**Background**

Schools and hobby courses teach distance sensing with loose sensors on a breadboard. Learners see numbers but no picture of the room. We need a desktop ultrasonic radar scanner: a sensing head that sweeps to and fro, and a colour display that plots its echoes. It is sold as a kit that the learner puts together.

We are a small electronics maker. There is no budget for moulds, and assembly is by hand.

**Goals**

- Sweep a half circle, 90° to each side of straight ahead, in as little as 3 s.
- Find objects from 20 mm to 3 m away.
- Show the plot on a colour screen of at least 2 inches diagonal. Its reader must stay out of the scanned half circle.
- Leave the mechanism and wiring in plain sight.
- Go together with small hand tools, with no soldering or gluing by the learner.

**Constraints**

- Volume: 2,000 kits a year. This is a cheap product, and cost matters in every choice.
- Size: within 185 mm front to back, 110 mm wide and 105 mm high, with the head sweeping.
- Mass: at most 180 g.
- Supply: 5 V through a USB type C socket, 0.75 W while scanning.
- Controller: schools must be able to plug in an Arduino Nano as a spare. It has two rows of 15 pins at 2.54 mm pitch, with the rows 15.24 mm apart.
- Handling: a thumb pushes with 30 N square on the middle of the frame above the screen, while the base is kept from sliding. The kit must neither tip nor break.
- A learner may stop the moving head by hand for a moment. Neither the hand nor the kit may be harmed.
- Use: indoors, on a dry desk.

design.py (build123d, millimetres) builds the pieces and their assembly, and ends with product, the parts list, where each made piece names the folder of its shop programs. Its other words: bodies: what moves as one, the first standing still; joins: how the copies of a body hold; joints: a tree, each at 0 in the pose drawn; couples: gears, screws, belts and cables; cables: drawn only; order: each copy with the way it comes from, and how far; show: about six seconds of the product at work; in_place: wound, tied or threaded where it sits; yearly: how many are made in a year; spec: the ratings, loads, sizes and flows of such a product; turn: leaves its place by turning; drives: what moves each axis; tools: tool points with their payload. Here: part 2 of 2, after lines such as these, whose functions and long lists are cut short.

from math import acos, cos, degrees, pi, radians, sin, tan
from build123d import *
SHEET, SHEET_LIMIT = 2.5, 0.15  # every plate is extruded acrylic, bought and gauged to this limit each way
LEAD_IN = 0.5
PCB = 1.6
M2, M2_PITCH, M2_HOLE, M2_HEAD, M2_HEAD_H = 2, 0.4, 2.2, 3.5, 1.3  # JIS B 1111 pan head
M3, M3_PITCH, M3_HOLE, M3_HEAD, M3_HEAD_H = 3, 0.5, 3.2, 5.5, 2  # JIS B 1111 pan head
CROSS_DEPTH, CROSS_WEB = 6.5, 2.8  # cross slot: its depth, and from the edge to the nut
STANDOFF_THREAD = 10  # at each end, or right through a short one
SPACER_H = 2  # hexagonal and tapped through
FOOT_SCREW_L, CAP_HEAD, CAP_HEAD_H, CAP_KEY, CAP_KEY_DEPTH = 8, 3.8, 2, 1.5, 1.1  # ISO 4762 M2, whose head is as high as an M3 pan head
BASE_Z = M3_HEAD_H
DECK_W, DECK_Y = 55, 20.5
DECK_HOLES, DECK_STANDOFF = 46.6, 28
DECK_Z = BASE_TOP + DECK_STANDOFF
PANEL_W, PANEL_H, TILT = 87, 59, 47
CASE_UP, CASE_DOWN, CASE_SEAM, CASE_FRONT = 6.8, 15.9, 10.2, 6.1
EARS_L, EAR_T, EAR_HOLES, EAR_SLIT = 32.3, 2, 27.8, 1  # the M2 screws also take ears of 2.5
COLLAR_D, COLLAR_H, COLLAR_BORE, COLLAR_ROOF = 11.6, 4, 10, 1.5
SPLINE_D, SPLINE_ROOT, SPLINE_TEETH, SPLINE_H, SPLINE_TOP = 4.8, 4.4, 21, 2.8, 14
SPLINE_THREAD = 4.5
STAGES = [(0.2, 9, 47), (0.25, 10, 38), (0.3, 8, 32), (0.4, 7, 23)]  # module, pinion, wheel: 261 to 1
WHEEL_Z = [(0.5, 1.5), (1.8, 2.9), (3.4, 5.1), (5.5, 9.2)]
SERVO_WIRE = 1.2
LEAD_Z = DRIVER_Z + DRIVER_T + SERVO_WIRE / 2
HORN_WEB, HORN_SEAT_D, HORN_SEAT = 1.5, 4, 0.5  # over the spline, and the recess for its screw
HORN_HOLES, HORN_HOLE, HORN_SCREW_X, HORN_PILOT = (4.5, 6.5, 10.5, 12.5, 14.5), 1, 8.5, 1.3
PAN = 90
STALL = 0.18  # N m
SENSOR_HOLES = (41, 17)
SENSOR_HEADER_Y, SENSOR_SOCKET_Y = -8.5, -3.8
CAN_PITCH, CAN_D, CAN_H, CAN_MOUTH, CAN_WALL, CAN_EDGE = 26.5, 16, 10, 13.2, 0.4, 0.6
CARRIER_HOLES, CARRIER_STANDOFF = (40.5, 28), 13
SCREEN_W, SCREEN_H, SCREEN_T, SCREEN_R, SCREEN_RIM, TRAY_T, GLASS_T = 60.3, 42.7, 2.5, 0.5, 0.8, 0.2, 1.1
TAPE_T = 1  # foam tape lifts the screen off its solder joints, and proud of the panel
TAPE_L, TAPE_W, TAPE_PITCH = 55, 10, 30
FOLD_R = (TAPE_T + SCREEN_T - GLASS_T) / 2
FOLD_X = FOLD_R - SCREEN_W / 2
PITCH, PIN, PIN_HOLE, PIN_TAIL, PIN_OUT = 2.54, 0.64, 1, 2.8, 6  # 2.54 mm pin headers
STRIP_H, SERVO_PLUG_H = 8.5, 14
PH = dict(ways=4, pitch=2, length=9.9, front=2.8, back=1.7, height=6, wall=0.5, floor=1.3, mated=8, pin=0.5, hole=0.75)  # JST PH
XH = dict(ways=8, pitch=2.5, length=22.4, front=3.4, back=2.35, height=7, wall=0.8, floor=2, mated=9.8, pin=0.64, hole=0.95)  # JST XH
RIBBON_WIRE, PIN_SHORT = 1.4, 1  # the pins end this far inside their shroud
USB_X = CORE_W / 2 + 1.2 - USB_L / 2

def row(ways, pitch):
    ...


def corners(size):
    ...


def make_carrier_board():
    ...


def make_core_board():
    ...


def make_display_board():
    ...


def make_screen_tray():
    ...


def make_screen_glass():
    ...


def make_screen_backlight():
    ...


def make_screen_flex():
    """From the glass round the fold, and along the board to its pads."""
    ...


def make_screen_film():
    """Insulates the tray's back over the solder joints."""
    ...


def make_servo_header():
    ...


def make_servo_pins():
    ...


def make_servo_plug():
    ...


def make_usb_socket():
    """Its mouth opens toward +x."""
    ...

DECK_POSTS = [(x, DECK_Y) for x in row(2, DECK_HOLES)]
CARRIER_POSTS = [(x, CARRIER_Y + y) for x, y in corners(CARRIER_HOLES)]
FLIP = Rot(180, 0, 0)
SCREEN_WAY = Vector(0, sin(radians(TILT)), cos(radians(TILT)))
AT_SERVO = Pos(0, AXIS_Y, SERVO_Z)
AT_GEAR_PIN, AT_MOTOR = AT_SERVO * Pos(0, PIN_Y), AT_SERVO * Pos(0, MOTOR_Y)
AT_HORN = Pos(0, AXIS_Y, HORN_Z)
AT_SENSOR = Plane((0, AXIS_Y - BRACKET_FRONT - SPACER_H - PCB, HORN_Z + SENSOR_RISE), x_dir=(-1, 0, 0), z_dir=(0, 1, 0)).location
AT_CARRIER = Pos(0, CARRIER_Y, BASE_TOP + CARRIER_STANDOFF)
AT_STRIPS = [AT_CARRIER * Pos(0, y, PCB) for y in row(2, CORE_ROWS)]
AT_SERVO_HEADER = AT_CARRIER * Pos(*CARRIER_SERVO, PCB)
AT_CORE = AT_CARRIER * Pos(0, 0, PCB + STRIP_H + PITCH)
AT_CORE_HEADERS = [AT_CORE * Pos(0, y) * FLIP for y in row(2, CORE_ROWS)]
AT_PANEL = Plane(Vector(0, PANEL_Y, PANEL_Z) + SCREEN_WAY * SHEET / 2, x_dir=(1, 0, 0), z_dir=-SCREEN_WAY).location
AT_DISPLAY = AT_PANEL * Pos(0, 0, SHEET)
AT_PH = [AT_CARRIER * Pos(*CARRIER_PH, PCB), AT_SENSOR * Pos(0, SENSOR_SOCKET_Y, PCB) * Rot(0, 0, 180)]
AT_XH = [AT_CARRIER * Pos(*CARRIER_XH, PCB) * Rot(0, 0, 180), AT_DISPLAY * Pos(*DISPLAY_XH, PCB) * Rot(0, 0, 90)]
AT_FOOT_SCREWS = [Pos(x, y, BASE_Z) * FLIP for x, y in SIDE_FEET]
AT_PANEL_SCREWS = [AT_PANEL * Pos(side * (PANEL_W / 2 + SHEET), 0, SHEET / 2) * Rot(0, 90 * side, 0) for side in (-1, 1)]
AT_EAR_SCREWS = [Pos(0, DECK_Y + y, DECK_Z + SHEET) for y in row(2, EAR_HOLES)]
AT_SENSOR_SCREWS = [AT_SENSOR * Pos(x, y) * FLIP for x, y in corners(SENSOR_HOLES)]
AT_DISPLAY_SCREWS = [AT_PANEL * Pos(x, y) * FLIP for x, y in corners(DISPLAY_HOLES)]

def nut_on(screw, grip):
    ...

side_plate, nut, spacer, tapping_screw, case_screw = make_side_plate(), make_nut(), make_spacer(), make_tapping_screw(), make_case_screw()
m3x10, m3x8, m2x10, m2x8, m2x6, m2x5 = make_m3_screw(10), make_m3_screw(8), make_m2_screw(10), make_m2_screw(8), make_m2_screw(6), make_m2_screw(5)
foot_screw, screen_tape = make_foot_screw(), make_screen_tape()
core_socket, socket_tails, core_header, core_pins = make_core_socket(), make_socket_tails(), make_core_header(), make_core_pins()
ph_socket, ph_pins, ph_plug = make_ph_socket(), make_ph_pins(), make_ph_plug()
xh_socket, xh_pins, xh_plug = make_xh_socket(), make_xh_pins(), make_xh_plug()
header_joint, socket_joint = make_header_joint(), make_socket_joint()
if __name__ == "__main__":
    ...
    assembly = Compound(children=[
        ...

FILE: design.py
        *[AT_SENSOR * Pos(x, SENSOR_HEADER_Y) * FLIP * header_joint for x in row(PH["ways"], PITCH)],  # Header joint
        *[AT_SENSOR * Pos(x, SENSOR_SOCKET_Y) * FLIP * socket_joint for x in row(PH["ways"], PH["pitch"])],  # Socket joint
        *[AT_SENSOR * Pos(x, y, PCB) * spacer for x, y in corners(SENSOR_HOLES)],  # Spacer
        AT_CARRIER * make_carrier_board(),  # Carrier board-1
        *[at * core_socket for at in AT_STRIPS],  # Core socket
        *[at * socket_tails for at in AT_STRIPS],  # Socket tails
        AT_SERVO_HEADER * make_servo_header(),  # Servo header-1
        AT_SERVO_HEADER * make_servo_pins(),  # Servo pins-1
        AT_SERVO_HEADER * Pos(0, 0, PITCH) * make_servo_plug(),  # Servo plug-1
        AT_CORE * make_core_board(),  # Core board-1
        *[at * core_header for at in AT_CORE_HEADERS],  # Core header
        *[at * core_pins for at in AT_CORE_HEADERS],  # Core pins
        AT_CORE * Pos(USB_X, 0, PCB) * make_usb_socket(),  # USB socket-1
        AT_DISPLAY * make_display_board(),  # Display board-1
        AT_DISPLAY * make_screen_tray(),  # Screen tray-1
        AT_DISPLAY * make_screen_backlight(),  # Screen backlight-1
        AT_DISPLAY * make_screen_glass(),  # Screen glass-1
        AT_DISPLAY * make_screen_flex(),  # Screen flex-1
        AT_DISPLAY * make_screen_film(),  # Screen film-1
        *[AT_DISPLAY * Pos(0, y) * screen_tape for y in row(2, TAPE_PITCH)],  # Screen tape
        *[at * ph_socket for at in AT_PH],  # PH socket
        *[at * ph_pins for at in AT_PH],  # PH pins
        *[at * ph_plug for at in AT_PH],  # PH plug
        *[at * xh_socket for at in AT_XH],  # XH socket
        *[at * xh_pins for at in AT_XH],  # XH pins
        *[at * xh_plug for at in AT_XH],  # XH plug
        *[Pos(x, y, BASE_Z) * FLIP * m3x10 for x, y in DECK_POSTS],  # Screw M3x10
        *[Pos(x, y, DECK_Z + SHEET) * m3x10 for x, y in DECK_POSTS],  # Screw M3x10
        *[Pos(x, y, BASE_Z) * FLIP * m3x8 for x, y in CARRIER_POSTS],  # Screw M3x8
        *[AT_CARRIER * Pos(x, y, PCB) * m3x8 for x, y in corners(CARRIER_HOLES)],  # Screw M3x8
        *[at * m2x10 for at in AT_SENSOR_SCREWS],  # Screw M2x10
        *[at * m2x8 for at in AT_EAR_SCREWS + AT_PANEL_SCREWS],  # Screw M2x8
        *[at * foot_screw for at in AT_FOOT_SCREWS],  # Foot screw
        *[at * m2x6 for at in AT_DISPLAY_SCREWS],  # Screw M2x6
        *[nut_on(at, SHEET + EAR_T) * Rot(0, 0, 30) * nut for at in AT_EAR_SCREWS],  # Nut
        *[nut_on(at, PCB + SPACER_H + SHEET) * nut for at in AT_SENSOR_SCREWS],  # Nut
        *[nut_on(at, SHEET + CROSS_WEB) * nut for at in AT_PANEL_SCREWS + AT_FOOT_SCREWS],  # Nut
        *[nut_on(at, SHEET + PCB) * nut for at in AT_DISPLAY_SCREWS],  # Nut
        AT_HORN * Pos(0, 0, -HORN_SEAT) * m2x5,  # Horn screw-1
        *[AT_HORN * Pos(x, 0, SHEET) * tapping_screw for x in row(2, 2 * HORN_SCREW_X)],  # Tapping screw
    ])


def copies(name, first, last=None):
    return [f"{name}-{k}" for k in range(first, (last or first) + 1)]


def bought(name, material, finish, grams, threads=()):
    return {"bought": name, "material": material, "finish": finish, "grams": grams, **({"threads": list(threads)} if threads else {})}


def thread(male, d, pitch, start, end):
    return {"male": male, "d": d, "pitch": pitch, "from": [0, 0, start], "to": [0, 0, end]}


def screw(d, pitch, length, grams):
    return bought(f"pan head screw M{d}x{length}, cross recess, JIS B 1111", "steel", "nickel", grams, [thread(True, d, pitch, 0, -length)])


def standoff(length, grams):
    deep = min(STANDOFF_THREAD, length / 2)
    return bought(f"hexagon standoff M3 x {length}, female-female, 5.5 across flats, nylon", "PA6", "white plastic", grams,
                  [thread(False, M3, M3_PITCH, 0, deep), thread(False, M3, M3_PITCH, length, length - deep)])


def spot(at, x=0, y=0, z=0):
    return list((at * Pos(x, y, z)).position)


def way(at, z=1):
    return list((at * Pos(0, 0, z)).position - at.position)


def wire(points, k):
    """Wire k of a flat cable, counted from its middle. A point is (body, middle, heading, step from wire to wire)."""
    return [[body, list(Vector(middle) + Vector(step) * k), list(Vector(heading).normalized())] for body, middle, heading, step in points]


def plug_end(body, at, kind, leaving):
    """Where the wires meet the pins inside a plug, and where they clear it."""
    step = Vector(spot(at, kind["pitch"])) - at.position
    points = [(body, spot(at, z=z), way(at, 1 if leaving else -1), step) for z in (kind["height"] - PIN_SHORT, kind["mated"] + LEAD_IN)]
    return points if leaving else points[::-1]


SERVO = "hobby servo micro 13 g, metal gears, 0.18 N m, 4.8 to 6 V"
TRANSDUCER = "ultrasonic transducer 40 kHz, open, 16 x 10"
SCREEN = "TFT screen 2.4 inch, 320 x 240, SPI, 3.3 V, LED backlight 60 mA"
SERVO_BLUE = "translucent #1428c8 plastic"
SERVO_PARTS = ["Servo cap-1", "Servo case-1", "Servo cover-1", *copies("Servo case screw", 1, 2), "Servo driver-1", "Potentiometer-1", "Potentiometer wiper-1",
               "Servo motor-1", "Servo rotor-1", "Motor pinion-1", "Gear pin-1", "First gear-1", "Second gear-1", "Third gear-1", "Output gear-1"]
CAN_PARTS = [[f"Transducer {part}-{k}" for part in ("can", "base", "pins", "element", "cone", "mesh")] for k in (1, 2)]
JOINTS = copies("Header joint", 1, 4) + copies("Socket joint", 1, 4)
SCREEN_PARTS = [f"Screen {part}-1" for part in ("tray", "backlight", "glass", "film")]
SCREEN_FOLD = {"at": spot(AT_DISPLAY, FOLD_X, 0, -FOLD_R), "axis": list(Vector(1, 0, 0).cross(SCREEN_WAY)), "angle": 80}
ABOVE, BELOW, FRONT, REAR, LEFT, RIGHT = [0, 0, 1], [0, 0, -1], [0, -1, 0], [0, 1, 0], [-1, 0, 0], [1, 0, 0]
FACE, BACK = list(SCREEN_WAY), list(-SCREEN_WAY)

SERVO_LEAD = [
    ("frame", spot(AT_SERVO, 0, -2.5, LEAD_Z), FRONT, (SERVO_WIRE, 0, 0)),
    ("frame", spot(AT_SERVO, 0, -CASE_FRONT - 0.5, LEAD_Z), FRONT, (SERVO_WIRE, 0, 0)),
    ("frame", (5.5, 2, 14), (0.85, -0.05, -0.5), (0.5, 0.7, 0.8)),
    ("frame", (12, 13.5, 10), (0.05, 1, -0.05), (-0.3, 0.1, 1.2)),
    ("frame", (18, 21.5, 15.5), (0.65, 0.6, 0.5), (-0.6, -0.2, 1.1)),
    ("frame", (20.5, 38, 20.5), (-0.6, 0.65, 0.45), (0.5, -0.3, 1.1)),
    ("frame", (6.5, 41.5, 33), (-0.6, 0.55, 0.55), (0.9, 0.2, 0.7)),
    ("frame", (4, 55.5, 40.5), (0, 0.8, -0.6), (2, 0, 0)),
    *plug_end("frame", AT_SERVO_HEADER, dict(pitch=PITCH, height=PITCH + PIN_OUT + PIN_SHORT, mated=PITCH + SERVO_PLUG_H), False)]
SENSOR_CABLE = [
    *plug_end("head", AT_PH[1], PH, True),
    ("frame", (-1, 58, 74), (-0.05, 0.55, -0.8), (1.8, 0, -0.2)),  # a free loop, with some 30 of slack, that clears the bracket at both ends of the sweep
    ("frame", (-8.5, 59, 51.5), (0, -0.15, -1), (1.4, -0.4, 0.1)),
    *plug_end("frame", AT_PH[0], PH, False)]
DISPLAY_CABLE = [
    *plug_end("frame", AT_XH[1], XH, True),
    ("frame", (25, 105, 50.5), (-0.95, -0.35, 0.05), (0.4, -0.9, 1.3)),
    ("frame", (6, 102, 52.5), (-0.95, -0.3, -0.2), (0, -0.9, 1.3)),
    ("frame", (-5, 90, 44.5), (-0.05, -0.85, -0.5), (-1.8, -0.1, 0.4)),
    ("frame", (-2.5, 85, 36), (0.3, -0.35, -0.9), (-1.9, 0.1, -0.6)),
    *plug_end("frame", AT_XH[0], XH, False)]

product = {
    "name": "Desktop ultrasonic radar scanner",
    "yearly": 2000,  # a teaching kit from a small electronics maker
    "pieces": {
        "Base plate": {"folder": "base_plate", "material": "acrylic", "finish": "clear"},
        "Side plate": {"folder": "side_plate", "material": "acrylic", "finish": "clear"},
        "Display panel": {"folder": "display_panel", "material": "acrylic", "finish": "clear"},
        "Servo deck": {"folder": "servo_deck", "material": "acrylic", "finish": "clear"},
        "Sensor bracket": {"folder": "sensor_bracket", "material": "acrylic", "finish": "clear"},
        # The boards' black is their solder mask
        "Sensor board": {"folder": "sensor_board", "material": "FR4", "finish": "black plastic"},
        "Carrier board": {"folder": "carrier_board", "material": "FR4", "finish": "black plastic"},
        "Core board": {"folder": "core_board", "material": "FR4", "finish": "black plastic"},
        "Display board": {"folder": "display_board", "material": "FR4", "finish": "black plastic"},
        "Servo cap": bought(SERVO, "PC", SERVO_BLUE, 1.2),
        "Servo case": bought(SERVO, "PC", SERVO_BLUE, 1),
        "Servo cover": bought(SERVO, "PC", SERVO_BLUE, 0.7),
        "Servo case screw": bought(SERVO, "steel", "nickel", 0.12),
        "Servo driver": bought(SERVO, "FR4", "dark green plastic", 0.4),
        "Potentiometer": bought(SERVO, "PA6", "#6fbf4a plastic", 0.5),
        "Potentiometer wiper": bought(SERVO, "brass", "brass", 0.2),
        "Servo motor": bought(SERVO, "steel", "nickel", 2.8),
        "Servo rotor": bought(SERVO, "steel and copper", "copper", 1.2),
        "Motor pinion": bought(SERVO, "brass", "brass", 0.03),
        "Gear pin": bought(SERVO, "hardened steel", "steel", 0.08),
        "First gear": bought(SERVO, "brass", "brass", 0.63),
        "Second gear": bought(SERVO, "brass", "brass", 0.73),
        "Third gear": bought(SERVO, "brass", "brass", 1.17),
        "Output gear": bought(SERVO, "brass", "brass", 2.44, [thread(False, M2, M2_PITCH, SPLINE_TOP, SPLINE_TOP - SPLINE_THREAD)]),
        "Horn": bought("servo horn, two arms, 32 long, for a 21-tooth spline of 4.8", "PA6", "white plastic", 0.35),
        "Transducer can": bought(TRANSDUCER, "aluminium", "aluminium", 0.7),
        "Transducer base": bought(TRANSDUCER, "ABS", "black plastic", 0.9),
        "Transducer pins": bought(TRANSDUCER, "brass, tinned", "tin", 0.07),
        "Transducer element": bought(TRANSDUCER, "piezo ceramic on brass", "brass", 0.2),
        "Transducer cone": bought(TRANSDUCER, "aluminium", "aluminium", 0.03),
        "Transducer mesh": bought(TRANSDUCER, "steel wire", "blackened steel", 0.15),
        "Screen tray": bought(SCREEN, "stainless steel", "stainless steel", 3.5),
        "Screen backlight": bought(SCREEN, "PC", "white plastic", 3.3),
        "Screen glass": bought(SCREEN, "glass", "#10141c plastic", 6),  # glass under a dark polariser
        "Screen flex": bought(SCREEN, "copper on polyimide", "copper", 0.1),
        "Screen film": bought(SCREEN, "polyimide", "#c8821e plastic", 0.02),
        "Screen tape": bought(f"double-sided foam tape, {TAPE_T} thick, strip of {TAPE_L} x {TAPE_W}", "foam", "black rubber", 0.08),
        "Angled header": bought("right-angle pin strip, 4 ways, pitch 2.54, short tinned pins, 3 A", "PBT", "black plastic", 0.08),
        "Angled pins": bought("right-angle pin strip, 4 ways, pitch 2.54, short tinned pins, 3 A", "brass, tinned", "tin", 0.17),
        "Header joint": bought("solder SAC305, one joint on a 0.64 pin", "tin", "tin", 0.009),
        "Socket joint": bought("solder SAC305, one joint on a 0.5 pin", "tin", "tin", 0.006),
        "Core header": bought("pin strip, 15 ways, pitch 2.54, tinned, 3 A", "PBT", "black plastic", 0.3),
        "Core pins": bought("pin strip, 15 ways, pitch 2.54, tinned, 3 A", "brass, tinned", "tin", 0.6),
        "Core socket": bought("socket strip, 15 ways, pitch 2.54, 8.5 high, tinned, 3 A", "PBT", "black plastic", 0.9),
        "Socket tails": bought("socket strip, 15 ways, pitch 2.54, 8.5 high, tinned, 3 A", "phosphor bronze, tinned", "tin", 0.27),
        "Servo header": bought("pin strip, 3 ways, pitch 2.54, tinned, 3 A", "PBT", "black plastic", 0.06),
        "Servo pins": bought("pin strip, 3 ways, pitch 2.54, tinned, 3 A", "brass, tinned", "tin", 0.12),
        "Servo plug": bought("servo lead plug, 3 ways, 2.54 mm pitch, 3 A", "PA6", "black plastic", 0.4),
        "PH socket": bought("JST PH socket B4B-PH-K, 4 ways, 2 A", "PA6", "white plastic", 0.15),
        "PH pins": bought("JST PH socket B4B-PH-K, 4 ways, 2 A", "brass, tinned", "tin", 0.07),
        "PH plug": bought("JST PH plug PHR-4, crimped on its flat cable, 2 A", "PA6", "white plastic", 0.25),
        "XH socket": bought("JST XH socket B8B-XH-A, 8 ways, 3 A", "PA6", "white plastic", 0.55),
        "XH pins": bought("JST XH socket B8B-XH-A, 8 ways, 3 A", "brass, tinned", "tin", 0.25),
        "XH plug": bought("JST XH plug XHP-8, crimped on its flat cable, 3 A", "PA6", "white plastic", 0.9),
        "USB socket": bought("USB-C socket, 16 pins, 5 V 3 A", "stainless steel", "stainless steel", 0.8),
        "Deck standoff": standoff(DECK_STANDOFF, 0.7),
        "Board standoff": standoff(CARRIER_STANDOFF, 0.29),
        "Spacer": bought("hexagon spacer M2 x 2, tapped through, 4 across flats, nylon", "PA6", "white plastic", 0.02, [thread(False, M2, M2_PITCH, 0, SPACER_H)]),
        "Screw M3x10": screw(M3, M3_PITCH, 10, 0.74),
        "Screw M3x8": screw(M3, M3_PITCH, 8, 0.65),
        "Screw M2x10": screw(M2, M2_PITCH, 10, 0.27),
        "Screw M2x8": screw(M2, M2_PITCH, 8, 0.23),
        "Screw M2x6": screw(M2, M2_PITCH, 6, 0.19),
        "Horn screw": screw(M2, M2_PITCH, 5, 0.17),
        "Foot screw": {"bought": f"ISO4762 M2x{FOOT_SCREW_L}", "finish": "nickel"},
        "Nut": {"bought": "ISO4032 M2", "finish": "nickel"},
        "Tapping screw": {"bought": "TAPPING 1.7x6", "finish": "nickel"},
    },
    "bodies": {
        "frame": ["Base plate-1"],
        "head": ["Output gear-1", "Potentiometer wiper-1", "Horn-1", "Horn screw-1", "Sensor bracket-1", *copies("Tapping screw", 1, 2), "Sensor board-1", *CAN_PARTS[0], *CAN_PARTS[1],
                 *JOINTS, "Angled header-1", "Angled pins-1", "PH socket-2", "PH pins-2", "PH plug-2", *copies("Spacer", 1, 4), *copies("Screw M2x10", 1, 4), *copies("Nut", 3, 6)],
        "third gear": ["Third gear-1"],
        "second gear": ["Second gear-1"],
        "first gear": ["First gear-1"],
        "rotor": ["Servo rotor-1", "Motor pinion-1"],
    },
    "joins": [
        *[[pins, "Sensor board-1", "solder"] for pins in (*copies("Transducer pins", 1, 2), "Angled pins-1", "PH pins-2", *JOINTS)],
        *[[pins, "Carrier board-1", "solder"] for pins in (*copies("Socket tails", 1, 2), "Servo pins-1", "PH pins-1", "XH pins-1")],
        *[[pins, "Core board-1", "solder"] for pins in (*copies("Core pins", 1, 2), "USB socket-1")],
        *[[pins, "Display board-1", "solder"] for pins in ("XH pins-2", "Screen flex-1")],
        *[[tape, face, "glue"] for tape in copies("Screen tape", 1, 2) for face in ("Screen tray-1", "Display board-1")],
        # Plugs and sockets hold by their contact springs, and pull apart by hand
        *[[f"{plug}-{k}", f"{pins}-{k}", "press"] for plug, pins in (("Core socket", "Core pins"), ("PH plug", "PH pins"), ("XH plug", "XH pins")) for k in (1, 2)],
        ["Servo plug-1", "Servo pins-1", "press"],
        *[[f"Socket tails-{k}", f"Core socket-{k}", "press"] for k in (1, 2)],  # as the strip is sold
    ],
    "joints": [
        {"name": "pan", "type": "hinge", "on": "frame", "moves": "head", "at": spot(AT_SERVO, z=CASE_UP + COLLAR_H), "axis": ABOVE, "range": [-PAN, PAN]},
        {"name": "third gear", "type": "hinge", "on": "frame", "moves": "third gear", "at": spot(AT_GEAR_PIN, z=WHEEL_Z[2][1]), "axis": ABOVE},
        {"name": "second gear", "type": "hinge", "on": "frame", "moves": "second gear", "at": spot(AT_SERVO, z=WHEEL_Z[1][1]), "axis": ABOVE},
        {"name": "first gear", "type": "hinge", "on": "frame", "moves": "first gear", "at": spot(AT_GEAR_PIN, z=WHEEL_Z[0][1]), "axis": ABOVE},
        {"name": "rotor", "type": "hinge", "on": "frame", "moves": "rotor", "at": spot(AT_MOTOR), "axis": ABOVE},
    ],
    "couples": [
        {"follows": "third gear", "drive": "pan", "ratio": -STAGES[3][2] / STAGES[3][1], "between": ["Third gear-1", "Output gear-1"]},
        {"follows": "second gear", "drive": "third gear", "ratio": -STAGES[2][2] / STAGES[2][1], "between": ["Second gear-1", "Third gear-1"]},
        {"follows": "first gear", "drive": "second gear", "ratio": -STAGES[1][2] / STAGES[1][1], "between": ["First gear-1", "Second gear-1"]},
        {"follows": "rotor", "drive": "first gear", "ratio": -STAGES[0][2] / STAGES[0][1], "between": ["Motor pinion-1", "First gear-1"]},
    ],
    "drives": [{"joint": "pan", "by": ["Servo motor-1", "Servo rotor-1"], "rated": 0.05, "peak": STALL, "speed": 500, "brake": False}],
    "tools": [{"on": "Sensor board-1", "at": spot(AT_SENSOR, z=-CAN_H), "payload_kg": 0}],
    # Rails: 5 V from the USB socket on the core board, through a 1.1 A resettable fuse and the core's pins to the carrier;
    #   0.15 A while scanning, 0.95 A with the servo stalled. 3.3 V, 0.02 A, from the regulator on the display board.
    #   3.3 V, 1 mA, for the echo amplifier and its bias alone, from a filter and regulator on the sensor board.
    # USB: a TVS array at the socket clamps both data lines and the 5 V contact, ahead of the bridge and the fuse.
    # Servo motor, 0.8 A at most: the bridge on the servo's own board, which also reads the potentiometer;
    #   brown 0 V, red 5 V, orange pulses from D9, on the three-wire lead.
    # Transducers: the controller and amplifier on the sensor board; 5 V, trigger (D7), echo (D8) and 0 V on the 4-way cable.
    # Screen and backlight: the display board; 0 V, 5 V, clock, data, reset, command, select and light on the 8-way cable.
    # There is no brake, fan or stop button: pulling the USB plug stops the kit.
    "cables": [
        *[{"d": SERVO_WIRE, "finish": finish, "through": wire(SERVO_LEAD, k)} for k, finish in zip(row(3, 1), ("#5a2418 plastic", "#d42016 plastic", "#e8961e plastic"))],
        *[{"d": RIBBON_WIRE, "finish": "#dce6ee plastic", "through": wire(SENSOR_CABLE, k)} for k in row(PH["ways"], 1)],
        *[{"d": RIBBON_WIRE, "finish": "#dce6ee plastic", "through": wire(DISPLAY_CABLE, k)} for k in row(XH["ways"], 1)],
    ],
    # Screws are driven lightly, to spare the acrylic and the nylon: 0.02 N m at the servo's ears, 0.035 N m for the other M2 and the tapping screws, 0.1 N m for M3.
    "order": [
        {"put": ["Base plate-1"]},
        {"group": "display", "steps": [
            {"put": ["Display board-1"]},
            {"put": ["XH socket-2", "XH pins-2"], "from": BACK, "travel": 15},
            {"put": ["Screen flex-1"], "from": FACE, "travel": 15},  # soldered by hot bar and inspected, while the screen stands open on it
            {"put": copies("Screen tape", 1, 2), "from": FACE, "travel": 15},
            {"put": SCREEN_PARTS, "turn": SCREEN_FOLD, "from": FACE, "travel": 15}]},  # then folded down onto the tape
        {"group": "stand", "steps": [
            {"put": ["Display panel-1"]},
            {"put": ["@display"], "from": BACK, "travel": 20},
            *[step for k in range(1, 5) for step in (
                {"put": copies("Screw M2x6", k), "from": FACE, "travel": 15},
                {"put": copies("Nut", 10 + k), "from": BACK, "travel": 15})],
            *[step for k, side in ((1, LEFT), (2, RIGHT)) for step in (  # the panel stands on its other end, so the nut lies on the ledges of its cross slot
                {"put": copies("Nut", 6 + k), "from": FACE, "travel": 15},
                {"put": copies("Side plate", k), "from": side, "travel": 15},
                {"put": copies("Screw M2x8", 2 + k), "from": side, "travel": 15})],
            {"put": ["Nut-9"], "from": LEFT, "travel": 15},  # the stand is turned feet up, so these lie on their ledges too
            {"put": ["Nut-10"], "from": RIGHT, "travel": 15}]},
        {"put": ["@stand"], "from": ABOVE, "travel": 40},  # still feet up: the bare base lies on it, located by the tabs, while it is screwed
        {"put": copies("Foot screw", 1, 2), "from": BELOW, "travel": 15},
        *[step for name, post, count in (("Screw M3x10", "Deck standoff", 2), ("Screw M3x8", "Board standoff", 4)) for k in range(1, count + 1) for step in (
            {"put": copies(name, k), "from": BELOW, "travel": 15},  # stays on the driver, as the pilot for its standoff
            {"put": copies(post, k), "from": ABOVE, "travel": 15})],
        {"group": "carrier", "steps": [
            {"put": ["Carrier board-1"]},
            *[{"put": unit, "from": ABOVE, "travel": 15} for unit in (["Core socket-1", "Socket tails-1"], ["Core socket-2", "Socket tails-2"], ["Servo header-1", "Servo pins-1"],
                                                                      ["PH socket-1", "PH pins-1"], ["XH socket-1", "XH pins-1"])]]},
        {"put": ["@carrier"], "from": ABOVE, "travel": 25},
        {"put": copies("Screw M3x8", 5, 8), "from": ABOVE, "travel": 20},
        {"group": "core", "steps": [
            {"put": ["Core board-1"]},
            {"put": ["USB socket-1"], "from": ABOVE, "travel": 10},
            *[{"put": [f"Core header-{k}", f"Core pins-{k}"], "from": BELOW, "travel": 10} for k in (1, 2)]]},
        {"put": ["@core"], "from": ABOVE, "travel": 20},
        {"group": "sensor", "steps": [
            {"put": ["Sensor board-1"]},
            {"put": ["Angled header-1", "Angled pins-1"], "from": REAR, "travel": 10},
            {"put": ["PH socket-2", "PH pins-2"], "from": REAR, "travel": 10},
            {"put": JOINTS, "in_place": "poured"},  # solder, melted round the pins
            *[{"put": unit, "from": FRONT, "travel": 20} for unit in CAN_PARTS],
            *[step for k in range(1, 5) for step in (  # each tapped spacer locks its screw to the board, as a stud whose tip leads into the bracket
                {"put": copies("Screw M2x10", k), "from": FRONT, "travel": 25},
                {"put": copies("Spacer", k), "from": REAR, "travel": 10})]]},
        {"group": "head", "steps": [
            {"put": ["Sensor bracket-1"]},
            {"put": ["Horn-1"], "from": BELOW, "travel": 10},
            {"put": copies("Tapping screw", 1, 2), "from": ABOVE, "travel": 50},
            {"put": ["@sensor"], "from": FRONT, "travel": 20},
            {"put": copies("Nut", 3, 6), "from": REAR, "travel": 20}]},
        {"group": "deck", "steps": [
            {"put": ["Servo deck-1"]},
            {"put": SERVO_PARTS, "from": BELOW, "travel": 20},
            *[step for k in (1, 2) for step in (
                {"put": copies("Screw M2x8", k), "from": ABOVE, "travel": 20},
                {"put": copies("Nut", k), "from": BELOW, "travel": 20})],  # gripped by its flats from the end of the case, and the screw is turned
            # The servo stands on the bench, at the middle of its travel: the push on horn and screw goes through its case, and none through the deck
            {"put": ["@head"], "from": ABOVE, "travel": 20},  # the program trims the last half tooth
            {"put": ["Horn screw-1"], "from": ABOVE, "travel": 60}]},
        {"put": ["@deck"], "from": ABOVE, "travel": 35},
        {"put": copies("Screw M3x10", 3, 4), "from": ABOVE, "travel": 60},
        {"put": ["XH plug-2"], "from": BACK, "travel": 12},
        {"put": ["PH plug-2"], "from": REAR, "travel": 12},
        {"put": ["XH plug-1", "PH plug-1", "Servo plug-1"], "from": ABOVE, "travel": 20},
    ],
    "show": [
        {"light": True, "seconds": 0.5},
        {"move": {"pan": -PAN}, "seconds": 1.5, "steady": True},
        {"move": {"pan": PAN}, "seconds": 3, "steady": True},
        {"move": {"pan": 0}, "seconds": 1.5, "steady": True},
    ],
    "spec": {"size": [153, 98, 92.5], "grams": 166, "volts": 5, "watts": 0.75,
             "loads": [{"joint": "pan", "newton_metres": STALL},  # a hand that stops the head stalls the servo
                       {"on": "Display panel-1", "newtons": 30, "way": BACK, "at": spot(AT_PANEL, y=(PANEL_H + SCREEN_H) / 4)},  # a thumb on the screen's frame
                       {"on": "Servo deck-1", "newtons": 50, "way": BELOW, "at": [0, DECK_Y - EAR_HOLES / 2, DECK_Z + SHEET]}],  # pushing the horn on, at its worst: no bench under the servo, and all on one ear
             "hot": {f"Transducer base-{k}": 40 for k in (1, 2)}},  # no heaters: at 25 mW the cans stay at the room's warmth
}
